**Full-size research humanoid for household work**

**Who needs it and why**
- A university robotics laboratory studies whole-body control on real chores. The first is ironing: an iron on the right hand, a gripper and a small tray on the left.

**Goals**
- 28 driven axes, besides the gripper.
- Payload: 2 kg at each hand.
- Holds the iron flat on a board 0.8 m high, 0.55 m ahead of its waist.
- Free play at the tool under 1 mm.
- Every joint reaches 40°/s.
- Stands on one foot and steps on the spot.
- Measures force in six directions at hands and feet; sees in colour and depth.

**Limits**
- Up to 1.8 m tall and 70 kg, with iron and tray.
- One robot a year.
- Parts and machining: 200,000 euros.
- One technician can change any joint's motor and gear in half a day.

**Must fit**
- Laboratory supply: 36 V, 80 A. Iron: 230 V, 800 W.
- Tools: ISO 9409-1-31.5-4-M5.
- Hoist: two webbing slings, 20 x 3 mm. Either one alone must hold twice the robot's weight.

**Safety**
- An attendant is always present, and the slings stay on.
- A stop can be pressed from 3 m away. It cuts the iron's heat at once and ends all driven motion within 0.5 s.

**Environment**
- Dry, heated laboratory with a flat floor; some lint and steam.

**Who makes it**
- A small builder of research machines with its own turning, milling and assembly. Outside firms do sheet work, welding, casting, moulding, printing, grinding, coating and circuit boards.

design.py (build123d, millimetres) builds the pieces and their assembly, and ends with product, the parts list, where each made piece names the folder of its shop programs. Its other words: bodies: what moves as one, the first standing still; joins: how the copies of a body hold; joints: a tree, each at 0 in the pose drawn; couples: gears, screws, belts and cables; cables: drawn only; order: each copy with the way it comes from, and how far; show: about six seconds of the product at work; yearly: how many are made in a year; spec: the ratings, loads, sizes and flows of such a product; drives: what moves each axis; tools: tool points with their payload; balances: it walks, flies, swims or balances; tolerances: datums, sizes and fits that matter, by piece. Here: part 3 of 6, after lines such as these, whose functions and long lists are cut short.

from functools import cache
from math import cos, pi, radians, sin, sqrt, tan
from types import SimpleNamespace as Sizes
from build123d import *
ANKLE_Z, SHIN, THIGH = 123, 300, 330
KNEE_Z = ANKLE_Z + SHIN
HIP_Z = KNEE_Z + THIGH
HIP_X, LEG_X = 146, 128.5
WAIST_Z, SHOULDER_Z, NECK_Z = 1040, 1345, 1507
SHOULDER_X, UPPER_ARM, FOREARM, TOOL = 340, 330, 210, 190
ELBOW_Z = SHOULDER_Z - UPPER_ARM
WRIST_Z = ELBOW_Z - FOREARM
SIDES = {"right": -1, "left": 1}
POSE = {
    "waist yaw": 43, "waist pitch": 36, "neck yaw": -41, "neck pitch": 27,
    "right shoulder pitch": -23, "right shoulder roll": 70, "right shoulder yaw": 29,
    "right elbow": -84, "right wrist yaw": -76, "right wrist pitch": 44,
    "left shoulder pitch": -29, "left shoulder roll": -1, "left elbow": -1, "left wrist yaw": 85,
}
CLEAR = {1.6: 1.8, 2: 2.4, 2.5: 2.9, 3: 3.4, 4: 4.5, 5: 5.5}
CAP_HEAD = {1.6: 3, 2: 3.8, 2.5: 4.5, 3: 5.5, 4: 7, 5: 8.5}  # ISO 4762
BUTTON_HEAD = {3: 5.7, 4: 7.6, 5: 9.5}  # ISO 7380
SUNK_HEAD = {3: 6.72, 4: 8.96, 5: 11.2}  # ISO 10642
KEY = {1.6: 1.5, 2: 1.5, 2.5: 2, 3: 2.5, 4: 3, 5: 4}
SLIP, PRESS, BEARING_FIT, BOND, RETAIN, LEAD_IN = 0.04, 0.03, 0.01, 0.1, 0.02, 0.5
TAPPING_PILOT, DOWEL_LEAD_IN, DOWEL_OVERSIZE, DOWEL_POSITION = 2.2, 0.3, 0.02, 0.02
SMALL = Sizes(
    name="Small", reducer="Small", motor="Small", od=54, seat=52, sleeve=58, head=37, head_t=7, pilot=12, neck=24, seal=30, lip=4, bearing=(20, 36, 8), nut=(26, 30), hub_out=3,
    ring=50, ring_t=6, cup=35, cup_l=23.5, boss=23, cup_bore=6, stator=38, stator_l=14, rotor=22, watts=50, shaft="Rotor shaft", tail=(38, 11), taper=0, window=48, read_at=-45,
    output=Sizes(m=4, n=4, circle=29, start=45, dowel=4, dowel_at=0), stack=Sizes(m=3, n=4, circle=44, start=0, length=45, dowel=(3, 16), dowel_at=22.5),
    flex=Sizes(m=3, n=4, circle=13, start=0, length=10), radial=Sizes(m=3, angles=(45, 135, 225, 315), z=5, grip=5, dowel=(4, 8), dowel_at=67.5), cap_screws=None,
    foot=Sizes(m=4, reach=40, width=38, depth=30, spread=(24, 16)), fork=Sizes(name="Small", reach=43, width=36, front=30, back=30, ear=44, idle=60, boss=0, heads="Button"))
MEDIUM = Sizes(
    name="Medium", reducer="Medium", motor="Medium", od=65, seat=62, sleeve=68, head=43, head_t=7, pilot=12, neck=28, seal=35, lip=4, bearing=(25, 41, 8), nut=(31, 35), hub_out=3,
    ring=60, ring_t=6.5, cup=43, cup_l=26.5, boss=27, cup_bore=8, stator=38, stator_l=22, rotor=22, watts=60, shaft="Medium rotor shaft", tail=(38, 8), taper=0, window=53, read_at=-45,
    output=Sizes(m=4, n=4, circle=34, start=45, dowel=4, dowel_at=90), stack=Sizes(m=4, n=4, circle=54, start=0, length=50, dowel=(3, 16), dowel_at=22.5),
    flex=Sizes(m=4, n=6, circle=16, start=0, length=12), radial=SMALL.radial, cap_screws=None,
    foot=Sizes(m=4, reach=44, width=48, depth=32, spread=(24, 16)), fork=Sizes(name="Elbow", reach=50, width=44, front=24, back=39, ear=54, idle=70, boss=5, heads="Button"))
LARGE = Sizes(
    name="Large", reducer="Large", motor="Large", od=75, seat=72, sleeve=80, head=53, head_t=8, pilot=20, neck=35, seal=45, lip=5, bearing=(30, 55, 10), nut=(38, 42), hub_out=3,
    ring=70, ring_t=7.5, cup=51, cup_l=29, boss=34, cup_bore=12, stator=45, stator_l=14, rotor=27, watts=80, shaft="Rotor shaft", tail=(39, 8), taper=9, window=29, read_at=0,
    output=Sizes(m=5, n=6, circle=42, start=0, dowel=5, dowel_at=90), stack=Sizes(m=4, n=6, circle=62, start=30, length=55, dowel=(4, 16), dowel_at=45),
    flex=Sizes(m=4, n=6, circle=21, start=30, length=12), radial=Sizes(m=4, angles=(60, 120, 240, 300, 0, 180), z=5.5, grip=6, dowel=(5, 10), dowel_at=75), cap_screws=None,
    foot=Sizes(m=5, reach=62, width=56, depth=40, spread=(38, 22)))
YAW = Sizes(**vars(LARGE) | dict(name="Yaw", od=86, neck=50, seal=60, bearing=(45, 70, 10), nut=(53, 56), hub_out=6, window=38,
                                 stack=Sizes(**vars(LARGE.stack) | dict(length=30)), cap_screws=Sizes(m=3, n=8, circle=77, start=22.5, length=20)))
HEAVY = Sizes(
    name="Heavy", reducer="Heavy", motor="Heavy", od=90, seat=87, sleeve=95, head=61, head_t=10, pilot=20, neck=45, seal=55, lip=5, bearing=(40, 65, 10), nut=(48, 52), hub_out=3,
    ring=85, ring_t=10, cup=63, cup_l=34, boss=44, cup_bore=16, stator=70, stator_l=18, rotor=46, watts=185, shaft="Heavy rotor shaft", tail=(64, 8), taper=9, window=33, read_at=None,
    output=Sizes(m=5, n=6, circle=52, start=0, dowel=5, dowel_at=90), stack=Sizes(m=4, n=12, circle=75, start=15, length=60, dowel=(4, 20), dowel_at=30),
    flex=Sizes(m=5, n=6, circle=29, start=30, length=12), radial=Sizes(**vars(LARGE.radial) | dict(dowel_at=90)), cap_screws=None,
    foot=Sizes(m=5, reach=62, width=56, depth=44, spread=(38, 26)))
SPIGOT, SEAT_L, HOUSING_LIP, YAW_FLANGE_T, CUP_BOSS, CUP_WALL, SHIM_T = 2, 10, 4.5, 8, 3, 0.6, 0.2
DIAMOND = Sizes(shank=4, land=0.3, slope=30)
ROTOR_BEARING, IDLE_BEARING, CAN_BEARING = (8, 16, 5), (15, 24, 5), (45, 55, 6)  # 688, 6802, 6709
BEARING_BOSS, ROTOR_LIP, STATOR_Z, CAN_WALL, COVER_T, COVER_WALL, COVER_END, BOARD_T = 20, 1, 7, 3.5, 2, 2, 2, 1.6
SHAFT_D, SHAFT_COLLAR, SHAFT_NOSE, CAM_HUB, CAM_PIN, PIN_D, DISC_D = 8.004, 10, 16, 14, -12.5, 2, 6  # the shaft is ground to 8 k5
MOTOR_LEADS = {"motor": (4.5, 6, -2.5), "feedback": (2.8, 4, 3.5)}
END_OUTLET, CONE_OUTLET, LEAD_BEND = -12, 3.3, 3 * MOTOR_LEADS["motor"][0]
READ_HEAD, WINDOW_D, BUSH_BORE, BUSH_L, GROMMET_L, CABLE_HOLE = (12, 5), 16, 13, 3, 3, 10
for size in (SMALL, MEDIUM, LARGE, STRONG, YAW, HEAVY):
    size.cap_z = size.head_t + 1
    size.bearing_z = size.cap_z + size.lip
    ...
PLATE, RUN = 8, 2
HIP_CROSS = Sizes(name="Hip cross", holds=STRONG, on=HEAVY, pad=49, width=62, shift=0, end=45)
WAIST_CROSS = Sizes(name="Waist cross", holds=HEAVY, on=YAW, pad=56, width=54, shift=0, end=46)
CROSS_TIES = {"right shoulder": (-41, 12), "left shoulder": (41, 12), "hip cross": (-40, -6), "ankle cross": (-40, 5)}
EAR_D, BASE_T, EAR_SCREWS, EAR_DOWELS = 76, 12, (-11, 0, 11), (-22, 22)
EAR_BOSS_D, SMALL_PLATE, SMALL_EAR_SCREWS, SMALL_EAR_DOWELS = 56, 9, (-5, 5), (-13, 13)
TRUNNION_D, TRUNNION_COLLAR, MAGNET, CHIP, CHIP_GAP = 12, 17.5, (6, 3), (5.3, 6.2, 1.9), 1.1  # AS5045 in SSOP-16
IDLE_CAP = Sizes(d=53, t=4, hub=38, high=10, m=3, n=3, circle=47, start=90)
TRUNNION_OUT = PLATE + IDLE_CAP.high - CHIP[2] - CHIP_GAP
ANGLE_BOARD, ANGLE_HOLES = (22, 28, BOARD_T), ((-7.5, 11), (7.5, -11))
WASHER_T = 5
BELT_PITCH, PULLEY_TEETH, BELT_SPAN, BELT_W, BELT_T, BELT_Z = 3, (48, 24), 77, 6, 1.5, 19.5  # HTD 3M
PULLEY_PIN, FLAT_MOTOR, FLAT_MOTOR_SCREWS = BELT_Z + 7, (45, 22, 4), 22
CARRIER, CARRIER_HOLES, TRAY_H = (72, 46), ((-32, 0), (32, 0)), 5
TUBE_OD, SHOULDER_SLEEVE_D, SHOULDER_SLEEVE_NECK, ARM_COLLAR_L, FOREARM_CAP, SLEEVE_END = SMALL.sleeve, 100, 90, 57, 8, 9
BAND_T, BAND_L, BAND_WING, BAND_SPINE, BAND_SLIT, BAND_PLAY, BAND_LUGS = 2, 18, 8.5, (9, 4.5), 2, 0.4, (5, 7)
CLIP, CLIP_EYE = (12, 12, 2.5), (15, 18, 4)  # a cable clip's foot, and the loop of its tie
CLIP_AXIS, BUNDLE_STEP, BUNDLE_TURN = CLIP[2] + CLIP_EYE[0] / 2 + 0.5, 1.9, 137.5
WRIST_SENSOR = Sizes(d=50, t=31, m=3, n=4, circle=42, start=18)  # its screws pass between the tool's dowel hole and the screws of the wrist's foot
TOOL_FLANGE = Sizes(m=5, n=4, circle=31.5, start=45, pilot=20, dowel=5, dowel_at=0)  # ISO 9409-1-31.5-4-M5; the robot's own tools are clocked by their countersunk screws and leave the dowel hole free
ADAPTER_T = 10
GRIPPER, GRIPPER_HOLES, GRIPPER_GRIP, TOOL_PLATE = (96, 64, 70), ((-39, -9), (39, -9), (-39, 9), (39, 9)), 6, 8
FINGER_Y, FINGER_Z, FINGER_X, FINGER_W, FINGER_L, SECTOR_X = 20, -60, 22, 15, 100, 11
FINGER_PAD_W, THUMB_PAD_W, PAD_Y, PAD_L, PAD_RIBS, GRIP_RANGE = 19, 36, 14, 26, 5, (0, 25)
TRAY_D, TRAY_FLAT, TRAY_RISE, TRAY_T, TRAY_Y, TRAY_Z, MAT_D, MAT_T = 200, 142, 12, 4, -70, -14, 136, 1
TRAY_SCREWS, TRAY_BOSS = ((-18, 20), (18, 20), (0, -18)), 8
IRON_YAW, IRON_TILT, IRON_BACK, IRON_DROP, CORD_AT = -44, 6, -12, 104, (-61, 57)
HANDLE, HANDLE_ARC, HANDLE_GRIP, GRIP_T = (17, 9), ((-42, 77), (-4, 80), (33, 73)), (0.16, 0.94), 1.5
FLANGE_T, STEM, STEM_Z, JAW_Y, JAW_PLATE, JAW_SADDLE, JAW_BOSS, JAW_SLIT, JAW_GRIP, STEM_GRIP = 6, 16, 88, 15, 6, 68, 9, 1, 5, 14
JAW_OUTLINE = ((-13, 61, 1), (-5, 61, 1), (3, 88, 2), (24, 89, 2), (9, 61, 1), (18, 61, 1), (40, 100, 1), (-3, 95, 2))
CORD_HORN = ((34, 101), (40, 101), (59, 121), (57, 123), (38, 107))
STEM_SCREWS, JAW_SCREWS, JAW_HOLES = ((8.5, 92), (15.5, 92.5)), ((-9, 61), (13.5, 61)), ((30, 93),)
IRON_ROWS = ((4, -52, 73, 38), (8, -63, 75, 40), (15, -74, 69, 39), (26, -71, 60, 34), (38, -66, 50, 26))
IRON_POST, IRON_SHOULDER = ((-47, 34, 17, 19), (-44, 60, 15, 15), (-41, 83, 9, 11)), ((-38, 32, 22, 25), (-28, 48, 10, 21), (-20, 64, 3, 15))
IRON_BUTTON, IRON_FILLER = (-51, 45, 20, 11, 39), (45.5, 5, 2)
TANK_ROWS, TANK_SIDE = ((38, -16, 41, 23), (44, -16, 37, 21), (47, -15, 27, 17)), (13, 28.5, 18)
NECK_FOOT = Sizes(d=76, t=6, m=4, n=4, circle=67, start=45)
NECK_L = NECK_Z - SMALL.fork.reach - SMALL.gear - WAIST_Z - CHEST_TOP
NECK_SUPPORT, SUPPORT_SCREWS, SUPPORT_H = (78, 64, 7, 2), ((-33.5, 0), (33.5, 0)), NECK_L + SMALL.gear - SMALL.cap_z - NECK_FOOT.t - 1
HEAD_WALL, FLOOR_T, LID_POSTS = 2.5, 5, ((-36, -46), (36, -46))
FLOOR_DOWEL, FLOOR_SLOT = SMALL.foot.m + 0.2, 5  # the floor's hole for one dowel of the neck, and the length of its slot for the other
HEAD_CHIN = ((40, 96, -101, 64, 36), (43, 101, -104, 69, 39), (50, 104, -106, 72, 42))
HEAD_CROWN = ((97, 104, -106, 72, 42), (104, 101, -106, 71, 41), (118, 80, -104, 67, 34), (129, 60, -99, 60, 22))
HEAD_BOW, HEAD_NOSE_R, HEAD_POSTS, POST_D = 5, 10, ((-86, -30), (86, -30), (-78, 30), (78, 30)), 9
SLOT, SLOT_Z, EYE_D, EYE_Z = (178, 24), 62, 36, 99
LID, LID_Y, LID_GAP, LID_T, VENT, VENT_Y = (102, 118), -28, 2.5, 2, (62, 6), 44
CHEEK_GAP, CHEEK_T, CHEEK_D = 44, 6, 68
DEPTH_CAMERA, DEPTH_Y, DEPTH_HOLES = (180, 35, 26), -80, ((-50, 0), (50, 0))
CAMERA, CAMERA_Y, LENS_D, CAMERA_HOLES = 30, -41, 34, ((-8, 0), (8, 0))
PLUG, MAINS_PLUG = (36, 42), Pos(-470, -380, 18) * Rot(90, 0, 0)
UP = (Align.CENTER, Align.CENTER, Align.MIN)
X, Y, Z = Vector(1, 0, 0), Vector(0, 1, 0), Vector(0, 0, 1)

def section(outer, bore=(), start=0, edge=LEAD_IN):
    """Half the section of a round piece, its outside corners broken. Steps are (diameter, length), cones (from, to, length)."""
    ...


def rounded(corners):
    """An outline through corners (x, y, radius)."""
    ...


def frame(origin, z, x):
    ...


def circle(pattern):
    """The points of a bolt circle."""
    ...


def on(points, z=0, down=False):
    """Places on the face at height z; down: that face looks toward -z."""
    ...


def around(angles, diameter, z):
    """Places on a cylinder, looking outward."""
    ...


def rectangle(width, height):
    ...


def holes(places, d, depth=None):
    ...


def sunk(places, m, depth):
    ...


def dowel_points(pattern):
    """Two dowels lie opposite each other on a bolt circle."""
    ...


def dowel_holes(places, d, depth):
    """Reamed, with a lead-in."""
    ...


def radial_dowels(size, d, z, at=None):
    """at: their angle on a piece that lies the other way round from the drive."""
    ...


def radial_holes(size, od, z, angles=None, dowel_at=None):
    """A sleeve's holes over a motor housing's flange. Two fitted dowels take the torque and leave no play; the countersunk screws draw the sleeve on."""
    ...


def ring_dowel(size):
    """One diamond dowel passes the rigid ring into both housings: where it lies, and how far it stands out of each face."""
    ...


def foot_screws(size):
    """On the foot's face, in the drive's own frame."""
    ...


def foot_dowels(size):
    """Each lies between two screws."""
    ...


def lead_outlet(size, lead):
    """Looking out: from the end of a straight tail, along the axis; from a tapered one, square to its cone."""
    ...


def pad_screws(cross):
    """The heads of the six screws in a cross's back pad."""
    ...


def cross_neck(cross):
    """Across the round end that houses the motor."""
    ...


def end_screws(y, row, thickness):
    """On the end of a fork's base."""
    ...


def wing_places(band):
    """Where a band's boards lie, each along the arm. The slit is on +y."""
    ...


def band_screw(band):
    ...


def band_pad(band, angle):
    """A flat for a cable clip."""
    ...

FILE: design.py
def make_board_band(band):
    """A slit band that one screw draws shut round the arm."""
    r = band.d / 2 + BAND_T
    with BuildPart() as part:
        Cylinder(r, BAND_L)
        with Locations((-BAND_SLIT / 2 - BAND_LUGS[0], r + 2.5, 0)):
            Box(BAND_SLIT + sum(BAND_LUGS), 9, 9, align=(Align.MIN, Align.CENTER, Align.CENTER))
        with Locations(*(band_pad(band, angle) for angle in band.pads)):
            Box(CLIP[0], CLIP[1], 3, align=(Align.CENTER, Align.CENTER, Align.MAX))
        for place, (_, shift) in zip(wing_places(band), band.wings):
            with Locations(place * Pos(0, 0, BAND_PLAY - BAND_WING)):
                Box(CARRIER_HOLES[1][0] - CARRIER_HOLES[0][0], *BAND_SPINE, align=UP)
                with Locations((-shift, 0, BAND_SPINE[1])):
                    Box(BAND_L, 2 * BAND_SPINE[0], 12, align=(Align.CENTER, Align.CENTER, Align.MAX))
                with Locations(*CARRIER_HOLES):
                    Cylinder(3.5, BAND_WING - BAND_PLAY, align=UP)
            holes([place * p for p in on(CARRIER_HOLES)], TAPPING_PILOT, 10)
        Cylinder((band.d + BAND_PLAY) / 2, 3 * CARRIER[0], mode=Mode.SUBTRACT)
        with Locations((0, r, 0)):
            Box(BAND_SLIT, r, BAND_L, mode=Mode.SUBTRACT)
        holes([band_screw(band)], TAPPING_PILOT, BAND_SLIT + sum(BAND_LUGS))
        holes([band_screw(band)], CLEAR[3], BAND_LUGS[0])
    return part.part


def make_wrist_adapter():
    foot = SMALL.foot
    with BuildPart() as adapter:
        revolve(section([(WRIST_SENSOR.d, ADAPTER_T), (SMALL.pilot - SLIP, SPIGOT)]), Axis.Z)
        sunk(on(rectangle(*foot.spread), ADAPTER_T), foot.m, ADAPTER_T)
        dowel_holes(on([(s * foot.spread[0] / 2, 0) for s in (-1, 1)], down=True), foot.m, foot.m + 1)
        holes(on(circle(WRIST_SENSOR)), WRIST_SENSOR.m)
    return adapter.part


def make_wrist_sensor():
    s = WRIST_SENSOR
    with BuildPart() as sensor:
        revolve(section([(s.d, s.t)], [(SMALL.pilot, 3), (6, s.t - 6), (TOOL_FLANGE.pilot, 3)]), Axis.Z)
        with Locations(*on(circle(s), s.t)):
            CounterBoreHole(CLEAR[s.m] / 2, 3, 7)
        holes(on(circle(TOOL_FLANGE), s.t), TOOL_FLANGE.m, 10)
        dowel_holes(on(dowel_points(TOOL_FLANGE)[:1], s.t), TOOL_FLANGE.dowel, 6)
    return sensor.part


# ================================================================ tools
def tool_pilot():
    Cylinder(TOOL_FLANGE.pilot / 2 - 0.15, SPIGOT, align=UP)


def make_tray_bracket():
    """Lies between sensor and gripper, and reaches out and down to the tray."""
    face = TRAY_Y + TRAY_BOSS
    with BuildPart() as bracket:
        with BuildSketch():
            RectangleRounded(*GRIPPER[:2], 8)
            with Locations((0, face / 2)):
                Rectangle(56, -face)
        extrude(amount=-TOOL_PLATE)
        with BuildSketch(Plane.XZ.offset(-face)):
            with Locations((0, TRAY_Z)):
                RectangleRounded(56, 56, 4)
        extrude(amount=-TOOL_PLATE)
        tool_pilot()
        sunk(on(circle(TOOL_FLANGE), -TOOL_PLATE, down=True), TOOL_FLANGE.m, TOOL_PLATE)
        holes(on(GRIPPER_HOLES), TAPPING_PILOT)
        holes([frame((x, face + TOOL_PLATE, TRAY_Z + z), Y, X) for x, z in TRAY_SCREWS], CLEAR[3], TOOL_PLATE)
    return bracket.part


def make_tray():
    flat, rim = TRAY_FLAT / 2, TRAY_D / 2
    with BuildPart() as tray:
        with BuildSketch(Plane.XZ) as cut:
            Polygon((0, 0), (flat, 0), (rim, TRAY_RISE), (rim, TRAY_RISE + TRAY_T), (flat, TRAY_T), (0, TRAY_T), align=None)
            chamfer([v for v in cut.vertices() if v.X > flat + 1], 0.8)
        revolve(axis=Axis.Z)
        Cylinder(32, TRAY_BOSS, align=(Align.CENTER, Align.CENTER, Align.MAX))
        holes(on(TRAY_SCREWS, -TRAY_BOSS), TAPPING_PILOT, TRAY_BOSS + 1.5)
    return tray.part


def make_tray_mat():
    with BuildPart() as mat:
        Cylinder(MAT_D / 2, MAT_T, align=UP)
    return mat.part


def make_gripper_case():
    """Its top is at z = 0. Two fingers at the front close against a thumb."""
    width, depth, high = GRIPPER
    with BuildPart() as case:
        with BuildSketch(Plane.YZ):
            with Locations((0, -high / 2)):
                RectangleRounded(depth, high, 7)
        extrude(amount=width / 2, both=True)
        with Locations((0, -depth / 2, -24), (0, depth / 2, -24)):
            Box(width - 16, 12, 26, mode=Mode.SUBTRACT)
        with Locations((-FINGER_X, -FINGER_Y - 4, FINGER_Z - 4), (FINGER_X, -FINGER_Y - 4, FINGER_Z - 4), (0, FINGER_Y + 4, FINGER_Z - 4)):
            Box(FINGER_W + 0.4, 34, 30, mode=Mode.SUBTRACT)
        with Locations((SECTOR_X, 0, FINGER_Z)):
            Box(5, 2 * FINGER_Y, 32, mode=Mode.SUBTRACT)
        holes([frame((0, s * FINGER_Y, FINGER_Z), X, Y) for s in (-1, 1)], 6.1)
        with Locations(*on(GRIPPER_HOLES, -high, down=True)):
            CounterBoreHole(CLEAR[3] / 2, 3.5, high - GRIPPER_GRIP)
        with Locations(*(frame((s * width / 2, y, z - high / 2 + 6), X * s, Y) for s in (-1, 1) for y, z in rectangle(depth - 22, high - 36))):
            Cylinder(2.75, 1.6, align=UP)  # the heads of the side covers' screws
    return case.part


def make_fingers(places, sector_x):
    """On their shaft along x; the pads look toward +y, and a gear sector meets that of the other shaft."""
    with BuildPart() as fingers:
        Cylinder(3, GRIPPER[0], rotation=(0, 90, 0))
        with BuildSketch(Plane.YZ.offset(sector_x)):
            Circle(FINGER_Y - 0.2)
            Polygon((0, 0), (30, -14), (30, 14), align=None, mode=Mode.INTERSECT)
        extrude(amount=2, both=True)
        for x in places:
            extrude(Plane.YZ.offset(x - FINGER_W / 2) * rounded([(7, 7, 6), (-7, 7, 6), (-9, -55, 20), (2, -FINGER_L, 4), (PAD_Y, -FINGER_L, 1), (PAD_Y, PAD_L - FINGER_L, 2), (5, -55, 20)]), FINGER_W)
    return fingers.part


def make_pad(width):
    """Ribbed, on a finger's tip; the pads of fingers and thumb meet when the gripper is shut."""
    ribs = FINGER_Y - PAD_Y - 0.05
    with BuildPart() as pad:
        Box(width, PAD_L, ribs - 1, align=UP)
        with GridLocations(0, PAD_L / PAD_RIBS, 1, PAD_RIBS):
            Box(width, 3, ribs, align=UP)
    return pad.part

def iron_place():
    """The iron's own frame (sole on z = 0, tip toward +x), seen from the tool flange."""
    return Rot(0, 0, IRON_YAW) * Rot(0, IRON_TILT, 0) * Pos(IRON_BACK, 0, -IRON_DROP)


def iron_row(z, heel, tip, half):
    waist = heel + 0.35 * (tip - heel)
    with BuildLine(mode=Mode.PRIVATE) as line:
        Line((heel, 0.7 * half), (heel, -0.7 * half))
        for s in (-1, 1):
            Spline((heel, s * 0.7 * half), (waist, s * half), (tip, s), tangents=((1, s * 0.5), (1, -s * 0.7)))
        Line((tip, -1), (tip, 1))
    return Pos(0, 0, z) * Face(line.wire())


def make_iron_sole():
    with BuildPart() as sole:
        extrude(iron_row(0, -48, 71, 36), IRON_ROWS[0][0], dir=Z)
    return sole.part


def tank_room():
    """The water tank reaches down both flanks of the body."""
    x, half_length, depth = TANK_SIDE
    with BuildPart(mode=Mode.PRIVATE) as room:
        with BuildSketch(Plane.XZ), Locations((x, TANK_ROWS[0][0])):
            Ellipse(half_length, depth)
        extrude(amount=50, both=True)
    return room.part


def handle_path():
    return Edge.make_three_point_arc(*((x, 0, z) for x, z in HANDLE_ARC))


def handle_section(share, grow=0):
    path = handle_path()
    return Plane(path @ share, x_dir=Y, z_dir=path % share) * Face(Wire([Edge.make_ellipse(HANDLE[0] / 2 + grow, HANDLE[1] / 2 + grow)]))


def along_handle(start=0, end=1, grow=0):
    with BuildPart(mode=Mode.PRIVATE) as bar:
        sweep(handle_section(start, grow), handle_path().trim(start, end))
    return bar.part


def make_iron_button():
    x, z, length, high, width = IRON_BUTTON
    with BuildPart() as button:
        with BuildSketch(Plane.XZ), Locations((x, z)):
            Ellipse(length / 2, high / 2, rotation=15)
        extrude(amount=width / 2, both=True)
    return button.part


def make_iron_body():
    """A pointed skirt; the handle arches forward from a post on its heel, and droops to a rounded tip."""
    button, core, ahead = make_iron_button(), along_handle(), handle_path() % 1
    with BuildPart() as body:
        loft([iron_row(*row) for row in IRON_ROWS])
        add(tank_room(), mode=Mode.SUBTRACT)
        for rows in (IRON_POST, IRON_SHOULDER):
            loft([Pos(x, 0, z) * rounded([(u, v, 0.6 * a) for u, v in ((-a, -b), (a, -b), (a, b), (-a, b))]) for x, z, a, b in rows])
        add(core)
        loft([Pos(ahead * far) * handle_section(1, grow) for far, grow in ((-4, 1), (2, GRIP_T), (7, -0.5), (9.5, -3.5))])
        add(button, mode=Mode.SUBTRACT)
        x, d, high = IRON_FILLER
        with Locations((x, 0, IRON_ROWS[-1][0])):
            Cylinder(d / 2, high, align=UP)
        with Locations((CORD_AT[0], 0, CORD_AT[1])):
            Cone(3.5, 5, 20, rotation=(0, 90, 0))
    return body.part


def make_iron_grip():
    sleeve, core = along_handle(*HANDLE_GRIP, GRIP_T), along_handle()
    with BuildPart() as grip:
        add(sleeve)
        add(core, mode=Mode.SUBTRACT)
    return grip.part


def make_iron_tank():
    with BuildPart() as tank:
        loft([iron_row(*row) for row in IRON_ROWS])
        add(tank_room(), mode=Mode.INTERSECT)
        loft([iron_row(*row) for row in TANK_ROWS])
    return tank.part


def make_mains_plug():
    """CEE 7/4."""
    d, length = PLUG
    with BuildPart() as plug:
        revolve(section([(d, 18), (d, 16, 14), (16, 10, length - 32)], edge=1), Axis.Z)
        with GridLocations(19, 0, 2, 1):
            Cylinder(2.4, 19, align=(Align.CENTER, Align.CENTER, Align.MAX))
    return plug.part


def jaw_screws(spots, y):
    """In the iron's frame; y: where the head bears."""
    return [frame((x, y, z), Y * (1 if y > 0 else -1), X) for x, z in spots]


def stem():
    return Pos(-IRON_BACK, 0, STEM_Z)


def make_iron_flange():
    """z = 0 is the sensor's face. Both jaws are screwed to its stem."""
    iron = iron_place()
    with BuildPart() as flange:
        Cylinder(WRIST_SENSOR.d / 2, FLANGE_T, align=(Align.CENTER, Align.CENTER, Align.MAX))
        tool_pilot()
        with Locations(iron * stem()):
            Box(STEM, STEM, IRON_DROP - STEM_Z - 3, align=UP)
        with BuildSketch(Plane(iron * Plane.XZ.location)):
            Polygon(*CORD_HORN, align=None)
        extrude(amount=6, both=True)
        sunk(on(circle(TOOL_FLANGE), -FLANGE_T, down=True), TOOL_FLANGE.m, FLANGE_T)
        holes([iron * p for p in jaw_screws(STEM_SCREWS, STEM / 2)], TAPPING_PILOT, STEM)
    return flange.part


def make_iron_jaw(side):
    """Half of the split holder round the handle, in the iron's frame. Two screws in the ends of its slanted legs draw the halves shut."""
    grip, inner = along_handle(grow=GRIP_T), Plane.XZ.offset(-side * JAW_SLIT / 2)
    with BuildPart() as jaw:
        extrude(inner * rounded(JAW_OUTLINE), JAW_Y - JAW_SLIT / 2, dir=Y * side)
        Box(100, 2 * (JAW_Y - JAW_PLATE), JAW_SADDLE, align=UP, mode=Mode.SUBTRACT)
        with BuildSketch(inner), Locations(*JAW_SCREWS):
            Circle(JAW_BOSS / 2)
        extrude(amount=-side * (JAW_Y - JAW_SLIT / 2))
        add(grip, mode=Mode.SUBTRACT)
        with Locations(stem() * Pos(0, 0, -4)):
            Box(STEM + 0.6, STEM, 30, align=UP, mode=Mode.SUBTRACT)
        with Locations(*jaw_screws(STEM_SCREWS, side * JAW_Y)):
            CounterBoreHole(CLEAR[3] / 2, 3, JAW_Y - STEM_GRIP, JAW_Y)
        holes(jaw_screws(JAW_HOLES, side * JAW_Y), 4, JAW_Y)
        if side < 0:
            with Locations(*jaw_screws(JAW_SCREWS, -JAW_Y)):
                CounterBoreHole(CLEAR[3] / 2, 3, JAW_Y - JAW_GRIP, JAW_Y)
        else:
            holes(jaw_screws(JAW_SCREWS, JAW_Y), TAPPING_PILOT, JAW_Y)
    return jaw.part


# ================================================================ neck and head
def make_neck_column():
    f = NECK_FOOT
    with BuildPart() as column:
        revolve(section([(f.d, f.t), (TUBE_OD, NECK_L - f.t)], [(SMALL.can + 3, NECK_L - SEAT_L - 0.5), (SMALL.seat, SEAT_L + 0.5)]), Axis.Z)
        holes(on(circle(f)), CLEAR[f.m])
        holes(on(SUPPORT_SCREWS, f.t), 3, f.t)
        radial_holes(SMALL, TUBE_OD, NECK_L - SMALL.radial.z, dowel_at=90 - SMALL.radial.dowel_at)
    return column.part


def make_neck_support():
    """Open below, over the foot's screws; its own two go down the wells in its sides."""
    width, depth, r, wall = NECK_SUPPORT
    with BuildPart() as support:
        with BuildSketch():
            RectangleRounded(width, depth, r)
        extrude(amount=SUPPORT_H)
        chamfer(support.edges().group_by(Axis.Z)[-1], 1)
        with BuildSketch():
            RectangleRounded(width - 2 * wall, depth - 2 * wall, r - wall)
            with Locations(*SUPPORT_SCREWS):
                Rectangle(11, 11, mode=Mode.SUBTRACT)
        extrude(amount=SUPPORT_H - wall, mode=Mode.SUBTRACT)
        holes([Pos()], TUBE_OD + 0.6)
        with Locations(*on(SUPPORT_SCREWS, SUPPORT_H)):
            CounterBoreHole(CLEAR[3] / 2, 3.1, SUPPORT_H - 3)
    return support.part


def head_row(z, half, front, back, r, inset=0):
    half, front, back, r = half - inset, front + inset, back - inset, r - inset
    nose = HEAD_NOSE_R - inset
    return Pos(0, 0, z) * rounded([(-half, front + HEAD_BOW, nose), (0, front - 1, 5 * half), (half, front + HEAD_BOW, nose), (half, back, r), (-half, back, r)])


def head_form(inset=0):
    chin, crown = ([head_row(*row, inset) for row in rows] for rows in (HEAD_CHIN, HEAD_CROWN))
    crown = [crown[0], *(Pos(0, 0, -inset * k / 3) * row for k, row in enumerate(crown[1:], 1))]
    with BuildPart(mode=Mode.PRIVATE) as form:
        loft(chin)
        extrude(chin[-1], HEAD_CROWN[0][0] - HEAD_CHIN[-1][0], dir=Z)
        loft(crown)
    return form.part


def make_head_shell():
    top, floor = HEAD_CROWN[-1][0], SMALL.foot.reach + FLOOR_T
    with BuildPart() as shell:
        add(head_form())
        add(head_form(HEAD_WALL), mode=Mode.SUBTRACT)
        with Locations((0, LID_Y, top - LID_T - 2)):
            Box(LID[0] + 10, LID[1] + 10, 3, align=UP)
        for x, y in HEAD_POSTS:
            with Locations((x, y, floor)):
                Cylinder(POST_D / 2, 14, align=UP)
                Box(HEAD_CHIN[-1][1] - abs(x) - 2, 3, 14, align=(Align.MIN if x > 0 else Align.MAX, Align.CENTER, Align.MIN))
        with Locations((0, LID_Y, top - LID_T)):
            Box(LID[0] + 2 * LID_GAP, LID[1] + 2 * LID_GAP, 5, align=UP, mode=Mode.SUBTRACT)
            Box(LID[0] - 12, LID[1] - 12, 10, mode=Mode.SUBTRACT)
        with Locations((0, VENT_Y, top)):
            Box(*VENT, 12, mode=Mode.SUBTRACT)
        with BuildSketch(Plane.XZ.offset(92)):
            with Locations((0, SLOT_Z)):
                SlotOverall(*SLOT)
            with Locations((0, EYE_Z)):
                Circle(EYE_D / 2)
        extrude(amount=20, mode=Mode.SUBTRACT)
        holes(on(HEAD_POSTS, floor), TAPPING_PILOT, 12)
    return shell.part


def make_head_lid():
    """The hatch lies on the shell's ledge, and is screwed to the head's floor by two posts."""
    drop = HEAD_CROWN[-1][0] - LID_T - SMALL.foot.reach - FLOOR_T
    feet = [(x, y - LID_Y) for x, y in LID_POSTS]
    with BuildPart() as lid:
        with BuildSketch():
            RectangleRounded(*LID, 2)
        extrude(amount=LID_T)
        with Locations(*on(feet, -drop)):
            Cone(POST_D / 2 - 0.5, POST_D / 2 + 1, drop, align=UP)
        holes(on(feet, -drop, down=True), TAPPING_PILOT, 12)
    return lid.part


def make_eye_dome():
    """A shallow smoked window ahead of the camera's lens; z runs forward."""
    r, rim, rise, wall = (EYE_D - BOND) / 2, 4, 6, 1.5
    with BuildPart() as dome:
        with BuildSketch(Plane.XZ):
            with BuildLine():
                Polyline((r - wall, 0), (r - wall, -rim), (r, -rim), (r, 0))
                TangentArc((0, rise), (r, 0), tangent=(1, 0))
                TangentArc((0, rise - wall), (r - wall, 0), tangent=(1, 0))
                Line((0, rise - wall), (0, rise))
            make_face()
        revolve(axis=Axis.Z)
    return dome.part


def make_head_floor():
    """Closes the shell from below, carries both cameras, and covers the neck fork with two cheeks."""
    low = SMALL.foot.reach
    with BuildPart() as floor:
        extrude(head_row(*HEAD_CHIN[0], HEAD_WALL + 0.4), FLOOR_T, dir=Z)
        for s in (-1, 1):
            with BuildSketch(Plane.YZ.offset(s * CHEEK_GAP)):
                Circle(CHEEK_D / 2)
                Rectangle(CHEEK_D, low, align=(Align.CENTER, Align.MIN))
                if s < 0:
                    with Locations((0, -low / 2)):
                        SlotCenterToCenter(low, SMALL.can + 2, rotation=90, mode=Mode.SUBTRACT)
            extrude(amount=s * CHEEK_T)
        with Locations((0, DEPTH_Y, low + FLOOR_T)):
            Box(120, 24, SLOT_Z - DEPTH_CAMERA[2] / 2 - low - FLOOR_T, align=UP)
        with Locations((0, CAMERA_Y, low + FLOOR_T)):
            Box(CAMERA + 4, CAMERA - 4, EYE_Z - CAMERA / 2 - low - FLOOR_T, align=UP)
        with Locations((0, CAMERA_Y, low)):
            Box(CAMERA - 2, CAMERA - 10, EYE_Z - CAMERA / 2 - low - 4, align=UP, mode=Mode.SUBTRACT)
        holes(on(HEAD_POSTS + LID_POSTS + tuple((x, y + CAMERA_Y) for x, y in CAMERA_HOLES) + tuple((x, y + DEPTH_Y) for x, y in DEPTH_HOLES)), CLEAR[3])
        holes(on(rectangle(*SMALL.foot.spread[::-1])), CLEAR[SMALL.foot.m])
        holes([Pos(0, -SMALL.foot.spread[0] / 2)], FLOOR_DOWEL)
        with BuildSketch(Pos(0, SMALL.foot.spread[0] / 2, low)):
            SlotOverall(FLOOR_SLOT, FLOOR_DOWEL, rotation=90)
        extrude(amount=FLOOR_T, mode=Mode.SUBTRACT)
        holes([Pos(0, 44)], 16)  # the cameras' cables
    return floor.part


def make_depth_camera():
    width, depth, high = DEPTH_CAMERA
    with BuildPart() as camera:
        with BuildSketch(Plane.XZ.offset(-depth / 2)):
            SlotOverall(width, high)
        extrude(amount=depth)
        holes([frame((x, -depth / 2, 0), -Y, X) for x in (-30, 18, 44)], 12, 2)
        holes(on(DEPTH_HOLES, -high / 2), 3, 8)
    return camera.part


def make_camera():
    """z runs forward along the lens."""
    with BuildPart() as camera:
        Box(CAMERA, CAMERA, CAMERA)
        revolve(section([(25, 6), (LENS_D - 4, 20), (LENS_D, 15)], [(0, 39), (LENS_D - 8, 2)], CAMERA / 2), Axis.Z)
        holes([frame((x, -CAMERA / 2, 0), -Y, X) for x, _ in CAMERA_HOLES], 3, 7)
    return camera.part


# ================================================================ standard parts
def make_screw(kind, m, length):
    with BuildPart() as screw:
        if kind == "Cap":
            top = m
            revolve(section([(m, length), (CAP_HEAD[m], top)], start=-length, edge=0), Axis.Z)
        elif kind == "Button":
            top, d = 0.55 * m, BUTTON_HEAD[m]
            revolve(section([(m, length), (d, 0.25 * top), (d, 0.55 * d, 0.75 * top)], start=-length, edge=0), Axis.Z)
        elif kind == "Countersunk":
            top, cone = 0, (SUNK_HEAD[m] - m) / 2
            revolve(section([(m, length - cone), (m, SUNK_HEAD[m], cone)], start=-length, edge=0), Axis.Z)
        else:
            top = 2.4
            revolve(section([(0.6, m, 2.3), (m, length - 2.3), (5.5, 1.4), (5.5, 3.6, 1)], start=-length, edge=0), Axis.Z)
        key = KEY.get(m, 2) * (1 if kind == "Cap" else 0.8)
        with BuildSketch(Plane.XY.offset(top)):
            RegularPolygon(key / 2, 6, major_radius=False)
        extrude(amount=-0.45 * m, mode=Mode.SUBTRACT)
    return screw.part


def make_pull_dowel(d, length):
    """Oversize, so that it is tight in both pieces and cannot walk out. The thread in its outer end draws it out of a blind hole."""
    with BuildPart() as dowel:
        revolve(section([(d + DOWEL_OVERSIZE, length)], [(0, length / 2), (d / 2, length / 2)], -length, 0), Axis.Z)
    return dowel.part


def make_diamond_dowel(d, length):
    """Its shank is pressed in. Its head bears on two lands along y and is relieved along x, so that it clocks what a seat has already centred."""
    r, half = (d - SLIP) / 2, DIAMOND.land * d / 2
    narrow = half + sqrt(r**2 - half**2) * tan(radians(DIAMOND.slope))
    wide = narrow / tan(radians(DIAMOND.slope))
    with BuildPart() as dowel:
        Cylinder(d / 2, DIAMOND.shank, align=UP)
        with BuildSketch(Plane.XY.offset(DIAMOND.shank)):
            Circle(r)
            Polygon((narrow, 0), (0, wide), (-narrow, 0), (0, -wide), mode=Mode.INTERSECT)
        extrude(amount=length - DIAMOND.shank)
    return dowel.part


def make_round(d, length):
    with BuildPart() as part:
        Cylinder(d / 2, length, align=UP)
    return part.part


# ================================================================ axes
# name, on, moves, a point, direction, range from upright, deg/s. The limbs are mirror copies
AXES = [
    ("waist yaw", "pelvis", "waist", (0, 0, WAIST_Z), Z, (-60, 45), 45),
    ("waist pitch", "waist", "chest", (0, 0, WAIST_Z), X, (-10, 60), 45),
    ("neck yaw", "chest", "neck", (0, 0, NECK_Z), Z, (-60, 60), 60),
    ("neck pitch", "neck", "head", (0, 0, NECK_Z), X, (-10, 30), 60),
]
for side, s in SIDES.items():
    shoulder, elbow, wrist = ((s * SHOULDER_X, 0, z) for z in (SHOULDER_Z, ELBOW_Z, WRIST_Z))
    hip, knee, ankle = (s * HIP_X, 0, HIP_Z), (s * LEG_X, 0, KNEE_Z), (s * LEG_X, 0, ANKLE_Z)
    arm = (("shoulder pitch", "shoulder", shoulder, X, (-100, 105), 60), ("shoulder roll", "upper arm", shoulder, Y, (-22, 75), 60),
           ("shoulder yaw", "elbow fork", shoulder, Z, (-80, 55), 60), ("elbow", "forearm", elbow, X, (-100, 100), 60),
           ("wrist yaw", "wrist fork", wrist, Z, (-100, 80), 90), ("wrist pitch", "hand", wrist, X, (-115, 45), 90))
    leg = (("hip yaw", "hip fork", hip, Z, (-33, 42), 60), ("hip roll", "hip cross", hip, Y, (-14, 14), 60),
           ("hip pitch", "thigh", hip, X, (-32, 42), 60), ("knee", "shin", knee, X, (-60, 80), 90),
           ("ankle pitch", "ankle cross", ankle, X, (-25, 25), 60), ("ankle roll", "foot", ankle, Y, (-42, 20), 60))
    for parent, limb in (("chest", arm), ("pelvis", leg)):
        for name, link, at, axis, (low, high), speed in limb:
            span = (-high, -low) if s > 0 and axis != X else (low, high)
            AXES.append((f"{side} {name}", parent, f"{side} {link}", at, axis, span, speed))
            parent = f"{side} {link}"

# Ratio, then rated and peak N m at the joint with 75% efficiency. Rated and peak N m of the motors: small 0.14 and 0.48, medium 0.22 and 0.75, large 0.3 and 1.0,
# strong 0.5 and 1.5, heavy 1.1 and 3.3, and the hip's flat motor 0.1 and 0.4 ahead of its 2:1 belt. A peak below that is the servo drive's current limit
GEARING = {"small": (100, 10, 35), "medium": (120, 19, 50), "quick": (100, 22, 60), "shoulder": (160, 36, 60), "ankle": (160, 36, 120), "strong": (160, 60, 120),
           "heavy": (160, 130, 180), "belted": (100, 15, 60)}

POSED = {"pelvis": Location()}
copies, bodies = {}, {"pelvis": []}
joints, couples, drives, joins, groups, cables = [], [], [], [], [], []
outlets, sensors, drivers, units, ties, tied = {}, {}, {}, {}, {}, {}


def point(body, at):
    return [round(v, 3) for v in (POSED[body] * Pos(*at)).position]


def heading(place, way):
    return [round(v, 5) for v in (place * Pos(*way)).position - place.position]


def hinge(name, parent, link, at, axis, span=None):
    angle = POSE.get(name, 0)
    POSED[link] = POSED[parent] * Pos(*at) * Location((0, 0, 0), axis, angle) * Pos(*at).inverse()
    joints.append({"name": name, "type": "hinge", "on": parent, "moves": link, "at": point(parent, at), "axis": heading(POSED[parent], axis)})
    if span:
        joints[-1]["range"] = [end - angle for end in span]


for axis_row in AXES:
    hinge(*axis_row[:6])


# ================================================================ putting it together
class Bench:
    """One sub-assembly. Places are those of the upright robot; a piece comes from the side `way` of its own frame."""

    def __init__(self, name):
        self.name, self.steps = name, []

    def put_unit(self, parts, way=Z, travel=20):
        """Parts (piece, body, place) that go on in one step."""
        names = []
        for piece, body, place in parts:
            copies.setdefault(piece, []).append(POSED[body] * place)
            names.append(f"{piece}-{len(copies[piece])}")
            bodies.setdefault(body, []).append(names[-1])
        self.steps.append({"put": names, "from": heading(POSED[parts[0][1]] * parts[0][2], way), "travel": travel})
        return names

    def put(self, piece, body, place, way=Z, travel=20, **held):
        """held: press, glue, solder or clamp = the copy that it is joined to. Glue in a round metal seat or thread is retaining compound, which heat lets go."""
        name, = self.put_unit([(piece, body, place)], way, travel)
        joins.extend([name, other, how] for how, other in held.items())
        return name

    def screws(self, kind, m, length, body, base, places):
        """Every screw in metal goes in with medium thread locker."""
        piece = f"{kind} screw {'M' * (kind != 'Tapping')}{m}x{length}"
        batches = {}
        for place in places:
            batches.setdefault(tuple(round(v, 2) for v in heading(place, Z)), []).append((piece, body, base * place))
        for batch in batches.values():
            self.put_unit(batch, Z, length + 1)

    def dowels(self, d, body, base, places, into, length=None, deep=None):
        """Pressed into a copy, half their length unless a depth is given; places: on its face."""
        length = length or 2 * d
        deep = deep or length / 2
        names = self.put_unit([(f"Dowel {d}x{length}", body, base * place * Pos(0, 0, -deep)) for place in places], Z, deep + 1)
        joins.extend([name, into, "press"] for name in names)

    def bearing(self, name, inner, outer, place, way, travel, shaft, housing):
        """shaft, housing: the copies that its rings are pressed on and into."""
        rings = self.put_unit([(f"{name} inner ring", inner, place), (f"{name} outer ring", outer, place)], way, travel)
        joins.extend([ring, other, "press"] for ring, other in zip(rings, (shaft, housing)) if other)
        return rings

    def take(self, other, body, way, travel):
        """A finished sub-assembly; way as the robot stands upright."""
        groups.append({"group": other.name, "steps": other.steps})
        self.steps.append({"put": [f"@{other.name}"], "from": heading(POSED[body], way), "travel": travel})


def build_input(joint, size, gearing, fixed, rear):
    """Motor housing, rotor and wave generator; rear: the face that meets the gear."""
    ratio, belted, rotor, m = GEARING[gearing][0], gearing == "belted", f"{joint} rotor", size.motor
    width = ROTOR_BEARING[2]
    motor = Bench(f"{joint} input")
    case = motor.case = motor.put("Input housing" if belted else f"{'Yaw' if size is YAW else m} motor housing", fixed, rear)
    races = motor.bearing("Rotor bearing", rotor, fixed, rear, Z, size.cover_z + 1, None, case)[:1]
    motor.put("Bearing spacer", rotor, rear * Pos(0, 0, -ROTOR_LIP), -Z, width + 2)  # the press backs both inner rings through it, and no force crosses the balls
    races += motor.bearing("Rotor bearing", rotor, fixed, rear * Pos(0, 0, -width - ROTOR_LIP), -Z, width + 1, None, case)[:1]
    shaft = motor.put("Input shaft" if belted else size.shaft, rotor, rear, Z, SHAFT_NOSE + size.cover_z + 1)
    joins.extend([race, shaft, "press"] for race in races)
    motor.cam = motor.put(f"{size.reducer} wave generator {ratio}", rotor, rear, -Z, 14)
    pinned = {CAM_PIN: motor.cam}
    if belted:
        motor.pulley = pinned[PULLEY_PIN] = motor.put("Large pulley", rotor, rear * Pos(0, 0, BELT_Z), Z, 16)
    for z, hub in pinned.items():
        pin = motor.put("Cross pin", rotor, rear * frame((-CAM_HUB / 2, 0, z), X, Y), Z, CAM_HUB + 1, press=shaft)
        joins.append([pin, hub, "press"])
    if belted:
        return motor
    motor.by = motor.put_unit([(f"{m} stator", fixed, rear * Pos(0, 0, STATOR_Z)), (f"{m} rotor", rotor, rear * Pos(0, 0, STATOR_Z + 1))], Z, size.stator_l + 6)
    end = rear * Pos(0, 0, size.stator_end)
    _, disc = motor.put_unit([(f"{'Small' if size is MEDIUM else m} encoder reader", fixed, end), ("Motor encoder disc", rotor, end)], Z, 6)
    joins.extend([[motor.by[0], case, "glue"], [motor.by[1], shaft, "glue"], [disc, shaft, "glue"]])
    cover = motor.put(f"{m} motor cover", fixed, rear, Z, 8)
    motor.screws("Cap", size.cover_screws.m, 6, fixed, rear, on(circle(size.cover_screws), size.cover_z + COVER_T))
    outlets[joint] = {}  # inside the cover the leads have no jackets, and their cores bend singly
    for lead, (_, _, across) in MOTOR_LEADS.items():
        outlet = rear * lead_outlet(size, lead)
        motor.put("Lead grommet" if lead == "motor" else "Feedback grommet", fixed, outlet * Pos(0, 0, 0.2 - GROMMET_L), Z, GROMMET_L + 1, press=cover)
        root = frame((across, size.tail[0] / 2 - 8, BOARD_T), (0, 1, 4), X) if size.taper else Pos(across, END_OUTLET, BOARD_T)
        outlets[joint][lead] = (fixed, end * root, outlet * Pos(0, 0, -GROMMET_L - 0.5), outlet)
    return motor


def build_drive(joint, size, gearing, fixed, turning, place, footed=False, ring=False, knee=False):
    """Gear and motor of one axis; place: the output face, z toward the motor. ring: it has a ring encoder on its flange."""
    _, parent, _, at, axis, _, speed = next(row for row in AXES if row[0] == joint)
    (ratio, rated, peak), rotor, n, stack = GEARING[gearing], f"{joint} rotor", size.name, size.stack
    hinge(rotor, fixed, rotor, place.position, axis)
    deep = lambda z: place * Pos(0, 0, z)
    rear = deep(size.gear)
    motor = build_input(joint, size, gearing, fixed, rear)

    drive = Bench(f"{joint} drive")
    drive.cap = drive.put(f"{'Knee' if knee else n} bearing cap", fixed, deep(size.cap_z))
    drive.put(f"{n} seal", fixed, deep(size.cap_z + 0.5), -Z, 6, press=drive.cap)
    race = drive.bearing(f"{n} output bearing", turning, fixed, deep(size.bearing_z), Z, 12, None, drive.cap)[0]
    flange = drive.put(f"{n} output flange", turning, place, -Z, 24, press=race)
    drive.put(f"{n} ring nut", turning, deep(size.cup_z - size.hub_out), Z, size.hub_out + 4, glue=flange)
    drive.housing = drive.put(f"{n} {'footed' if footed else 'gear'} housing", fixed, deep(size.housing_z), Z, 9)
    if size.cap_screws:
        drive.screws("Countersunk", size.cap_screws.m, size.cap_screws.length, fixed, place, on(circle(size.cap_screws), size.cap_z, down=True))
    drive.put(f"{size.reducer} friction shim", turning, deep(size.cup_z - SHIM_T), Z, size.cup_l + 5)
    cup = drive.put(f"{size.reducer} flexspline {ratio}", turning, deep(size.cup_z), Z, size.cup_l + 5)
    drive.screws("Cap", size.flex.m, size.flex.length, turning, place, on(circle(size.flex), size.cup_z + CUP_BOSS))
    (spot,), out = ring_dowel(size)
    pin = place * Pos(*spot, size.ring_z - out) * Rot(0, 0, stack.dowel_at)  # its relieved sides look toward the axis and away from it
    drive.put(f"Diamond dowel {stack.dowel[0]}x{stack.dowel[1]}", fixed, pin, Z, out + 1, press=drive.housing)
    drive.put(f"{size.reducer} circular spline {ratio}", fixed, deep(size.ring_z), Z, 17)
    drive.take(motor, fixed, heading(place, Z), SHAFT_NOSE + 4)
    if size.cap_screws:
        drive.screws("Cap" if gearing == "belted" else "Countersunk", stack.m, stack.length, fixed, rear, on(circle(stack), SEAT_L))
    else:
        drive.screws("Countersunk", stack.m, stack.length, fixed, place, on(circle(stack), size.cap_z, down=True))
    drive.dowels(size.output.dowel, turning, place, on(dowel_points(size.output), down=True), flange)
    if footed:
        drive.dowels(size.foot.m, fixed, place, foot_dowels(size), drive.housing)
    if ring:
        face = deep(size.cap_z - READ_HEAD[1]) * Rot(0, 0, size.read_at)
        tape, _ = drive.put_unit([(f"{size.reducer} encoder ring", turning, face), (f"{n} read head", fixed, face)], -Z, 15)
        joins.append([tape, flange, "glue"])
        drive.screws("Cap", 2.5, 10, fixed, face, on([(size.read_r, 0)], down=True))
        sensors[joint] = (fixed, face * frame((size.od / 2 - 0.5, 3.5, READ_HEAD[1] / 2), X, Y))
    couples.append({"follows": rotor, "drive": joint, "ratio": -ratio if fixed == parent else ratio, "between": [motor.cam, cup], "unit": True})
    if gearing != "belted":
        drives.append({"joint": joint, "by": motor.by, "rated": rated, "peak": peak, "speed": speed})
    drive.joint, drive.place, drive.rear, drive.size, drive.body, drive.turning, drive.motor = joint, place, rear, size, fixed, turning, motor
    return drive


def sided(side, *names):
    return [f"{side} {name}" for name in names]


def radial_screws(bench, size, body, place, into, od=None, angles=None):
    """First the two dowels, pressed into the copy that lies in the sleeve."""
    od, (d, length) = od or size.sleeve, size.radial.dowel
    for spot in radial_dowels(size, od, size.radial.z):
        bench.put(f"Pull dowel {d}x{length}", body, place * spot, Z, length + 1, press=into)
    bench.screws("Countersunk", size.radial.m, (od - size.seat) // 2 + size.radial.grip, body, place, around(angles or size.radial.angles, od, size.radial.z))


def slide_in(bench, drive, travel, angles=None):
    """A drive goes motor first into a sleeve, its leads drawn ahead of it through the window, and is dowelled and screwed there."""
    bench.take(drive, drive.body, heading(drive.place, -Z), travel)
    radial_screws(bench, drive.size, drive.body, drive.rear, drive.motor.case, angles=angles)


def bush(bench, drive, od, sleeve, z=None):
    """Where the motor's leads leave their sleeve, after one bend."""
    z = z or drive.size.window
    bench.put("Cable bush", drive.body, drive.rear * around([90], od, z)[0], Z, BUSH_L + 1, press=sleeve)
    for lead, (_, _, across) in MOTOR_LEADS.items():
        outlet = lead_outlet(drive.size, lead)
        _, out, up = heading(outlet, Z)
        bent = outlet.position + Vector(0, up, 1 - out) * LEAD_BEND
        level = min(max(bent.Z, z - 2.5), z + 2.5)
        if level <= bent.Z + 0.1:  # toward a window that lies ahead of the outlet, the bend goes on
            way = Vector(0, 1, 2 * (level - bent.Z) / (od / 2 - bent.Y)).normalized()
            outlets[drive.joint][lead] += (drive.rear * frame(bent + Vector(0, -way.Z, way.Y - 1) * LEAD_BEND, way, X),)
        outlets[drive.joint][lead] += (drive.rear * frame((across, od / 2 + 1, level), Y, X),)


def output_screws(bench, drive, through, length, kind="Cap"):
    """Into a drive's output flange, through so much of the next link."""
    output = drive.size.output
    bench.screws(kind, output.m, length, drive.turning, drive.place, on(circle(output), -through, down=True))


def output_hub(piece, drive, length):
    """A hub, with the dowels in its far face."""
    place, output = drive.place * Rot(180, 0, 0), drive.size.output
    hub = Bench(f"{drive.joint} hub")
    hub.dowels(output.dowel, drive.turning, place, on(dowel_points(output), length), hub.put(piece, drive.turning, place))
    return hub


def hub_screws(bench, drive, through, length):
    bench.put("Waist washer" if drive.size is HEAVY else "Hub washer", drive.turning, drive.place * Pos(0, 0, -through) * Rot(180, 0, 0), Z, 10)
    output_screws(bench, drive, through + WASHER_T, length)


def trunnion(bench, piece, inner, outer, place, gap, **held):
    """With its magnet, and its idle bearing pressed on, before any drive lies behind it; gives the bearing's outer ring."""
    pin = bench.put(piece, inner, place, Z, 10, **held)
    bench.put("Sensor magnet", inner, place * Pos(0, 0, gap + TRUNNION_OUT - MAGNET[1]), Z, 5, glue=pin)
    return bench.bearing("Idle bearing", inner, outer, place * Pos(0, 0, gap), Z, 20, pin, None)[1]


def idle_side(bench, joint, outer, at, out, up, race, plate):
    """Cap and absolute encoder, on the plate whose inner face is at `at`; the bearing's outer ring is a sliding fit in that plate, and is bonded."""
    place = frame(at, out, up.cross(out))
    joins.append([race, plate, "glue"])
    cap = place * Pos(0, 0, PLATE)
    bench.put("Idle cap", outer, cap, Z, 14)
    bench.screws("Cap", IDLE_CAP.m, 10, outer, cap, on(circle(IDLE_CAP), IDLE_CAP.t))
    board = cap * Pos(0, 0, IDLE_CAP.high)
    bench.put("Angle sensor", outer, board, Z, 5)
    bench.screws("Cap", 2.5, 6, outer, board, on(ANGLE_HOLES, ANGLE_BOARD[2]))
    sensors[joint] = (outer, board * frame((0, -9, ANGLE_BOARD[2] + 2.5), -Y, X))


def fit_cross(bench, cross, second, idlers=()):
    """The cross goes on the first drive's flange, and the second drive into the cross. On a limb, its leads are tied beside their window.
    idlers: for each trunnion its place, and the link that its bearing carries. Both are pressed while the cross lies bare on the anvil; gives the outer rings."""
    body = second.body
    bare = Bench(f"{body} with trunnions") if idlers else bench
    copy = bare.put(cross.name, body, second.rear, -X, 8)
    races = [trunnion(bare, "Trunnion", body, link, place, RUN, press=copy) for place, link in idlers]
    if idlers:
        bench.take(bare, body, heading(second.rear, -X), 8)
    bench.screws("Cap", cross.on.output.m, 12, body, second.rear, pad_screws(cross))
    slide_in(bench, second, 75, second.size.radial.angles[:4])
    bush(bench, second, cross_neck(cross), copy)
    if cross is not WAIST_CROSS:
        x, z = CROSS_TIES.get(body) or CROSS_TIES[body.partition(" ")[2]]
        place = second.rear * Pos(x, cross.width / 2, z)
        clip(bench, f"{body} window", body, copy, place.position, Vector(heading(place, Y)), Vector(heading(place, -Z)))
    return races


def clip(bench, name, body, copy, at, out, along):
    """A cable clip, bonded to a flat face; along: the way of its cables, toward the limb's end."""
    place = frame(at, out, Vector(along).cross(out))
    bench.put("Cable clip", body, place, Z, 5, glue=copy)
    ties[name] = (body, place * frame((0, 0, CLIP_AXIS), Y, X))

def servo_drive(bench, joint, body, place, board):
    bench.put("Servo drive", body, place * Pos(0, 0, BOARD_T), Z, 5, solder=board)
    drivers[joint] = (body, place)


def carrier_on_plate(bench, joint, body, place):
    bench.put("Carrier tray", body, place, Z, 5)
    place = place * Pos(0, 0, TRAY_H)
    board = bench.put("Carrier board", body, place, Z, 5)
    bench.screws("Cap", 3, 12, body, place, on(CARRIER_HOLES, BOARD_T))
    servo_drive(bench, joint, body, place, board)


def slip_band(bench, piece, band, body, place, way, travel, tube):
    copy = bench.put(piece, body, place, way, travel, clamp=tube)
    bench.screws("Tapping", 2.9, 13, body, place, [band_screw(band)])
    return copy


def carriers_on_band(bench, copy, band, names, body, place, pad, mirrored=False, along=-Z):
    pad = place * band_pad(band, band.pads[pad])
    clip(bench, f"{names[0]} band", body, copy, pad.position, Vector(heading(pad, Z)), along)
    for joint, wing in zip(names, wing_places(band)[::-1 if mirrored else 1]):
        board = bench.put("Carrier board", body, place * wing, Z, 5)
        bench.screws("Tapping", 2.9, 9.5, body, place * wing, on(CARRIER_HOLES, BOARD_T))
        servo_drive(bench, joint, body, place * wing, board)


def small_fork(bench, yaw, pitch):
    """A fork on a yaw drive's flange, closed round the sub-assembly that holds the pitch drive."""
    body, fork = yaw.turning, pitch.size.fork
    centre = pitch.place * Pos(0, 0, fork.front)
    ear_screws = [(x, fork.reach - SMALL_PLATE / 2) for x in SMALL_EAR_SCREWS]
    place = centre * frame((0, fork.reach - SMALL_PLATE, 0), Y, X)
    base = bench.put(f"{fork.name} fork base", body, place, -Z, 6)
    output_screws(bench, yaw, SMALL_PLATE, 16, "Button")
    for end in (fork.front, -fork.back):
        bench.dowels(4, body, place, end_screws(end, SMALL_EAR_DOWELS, SMALL_PLATE), base)
    bench.put(f"{fork.name} output ear", body, centre * Pos(0, 0, -fork.front - SMALL_PLATE), -Z, 6)
    bench.screws(fork.heads, 4, 16, body, centre, on(ear_screws, -fork.front - SMALL_PLATE, down=True))
    bench.take(pitch, body, heading(centre, Z), 80)
    output_screws(bench, pitch, SMALL_PLATE, 16, fork.heads)
    can = next(name for name in bodies[pitch.body] if name.startswith(f"{pitch.size.motor} motor housing"))
    race = bench.bearing("Can bearing", pitch.body, body, centre * Pos(0, 0, fork.back), Z, 36, can, None)[1]
    bench.put(f"{fork.name} idle ear", body, centre * Pos(0, 0, fork.back), Z, 36, glue=race)
    bench.screws(fork.heads, 4, 16, body, centre, on(ear_screws, fork.back + SMALL_PLATE))


def small_pitch_drive(joint, size, fixed, fork, at, motor_side, fork_side):
    place = frame(at, motor_side, fork_side.cross(motor_side)) * Pos(0, 0, -size.fork.front)
    return build_drive(joint, size, size.name.lower(), fixed, fork, place, footed=True, ring=True)


def foot_bolts(bench, drive, kind, through, length):
    bench.screws(kind, drive.size.foot.m, length, drive.body, drive.place, [p * Pos(0, 0, through) for p in foot_screws(drive.size)])


def large_ear(bench, piece, body, at, out, up):
    """at: the axis, on the ear's inner face; up: toward the fork's base."""
    place = frame(at, out, up.cross(out))
    ear = bench.put(piece, body, place, Z, 20)
    bench.screws("Cap", 5, 16, body, place, on([(x, LARGE.foot.reach + BASE_T / 2) for x in EAR_SCREWS], PLATE))
    return ear


def large_base(bench, piece, body, place, ends):
    """A fork's base on a flange, with the dowels for its ears."""
    base = bench.put(piece, body, place, -Z, 8)
    bench.screws("Countersunk", LARGE.output.m, 20, body, place, on(circle(LARGE.output), down=True))
    for end in ends:
        bench.dowels(5, body, place, end_screws(end, EAR_DOWELS, BASE_T), base)


def universal_joint(name, cross, gearings, at, up, out, links, mount):
    """Hip or ankle: roll drive, cross and pitch drive in a fork. up: toward the fork's base; out: the pitch output's side;
    mount: the sub-assembly that the fork's base is bolted to."""
    fork, middle, limb = links
    large_base(mount, "Hip fork base" if cross is HIP_CROSS else "Leg fork base", fork, frame(at + up * LARGE.foot.reach, up, Y.cross(up)), [-cross.pad - RUN])
    roll = build_drive(f"{name} roll", cross.on, gearings[0], fork, middle, frame(at + Y * cross.pad, Y, Y.cross(up)), footed=True)
    pitch = build_drive(f"{name} pitch", cross.holds, gearings[1], middle, limb, frame(at + out * (cross.holds.gear - cross.shift), -out, Y))
    idlers = (frame(at - Y * cross.pad, -Y, X), fork), (frame(at - out * (cross.shift + cross.end), -out, Y), limb)
    front, pitch.race = fit_cross(roll, cross, pitch, idlers)
    roll.take(mount, fork, up, 10)
    foot_bolts(roll, roll, "Cap", BASE_T, 20)
    face = at - Y * (cross.pad + RUN)
    ear = large_ear(roll, "Large idle ear", fork, face, -Y, up)
    idle_side(roll, f"{name} roll", fork, face, -Y, up, front, ear)
    return roll, pitch
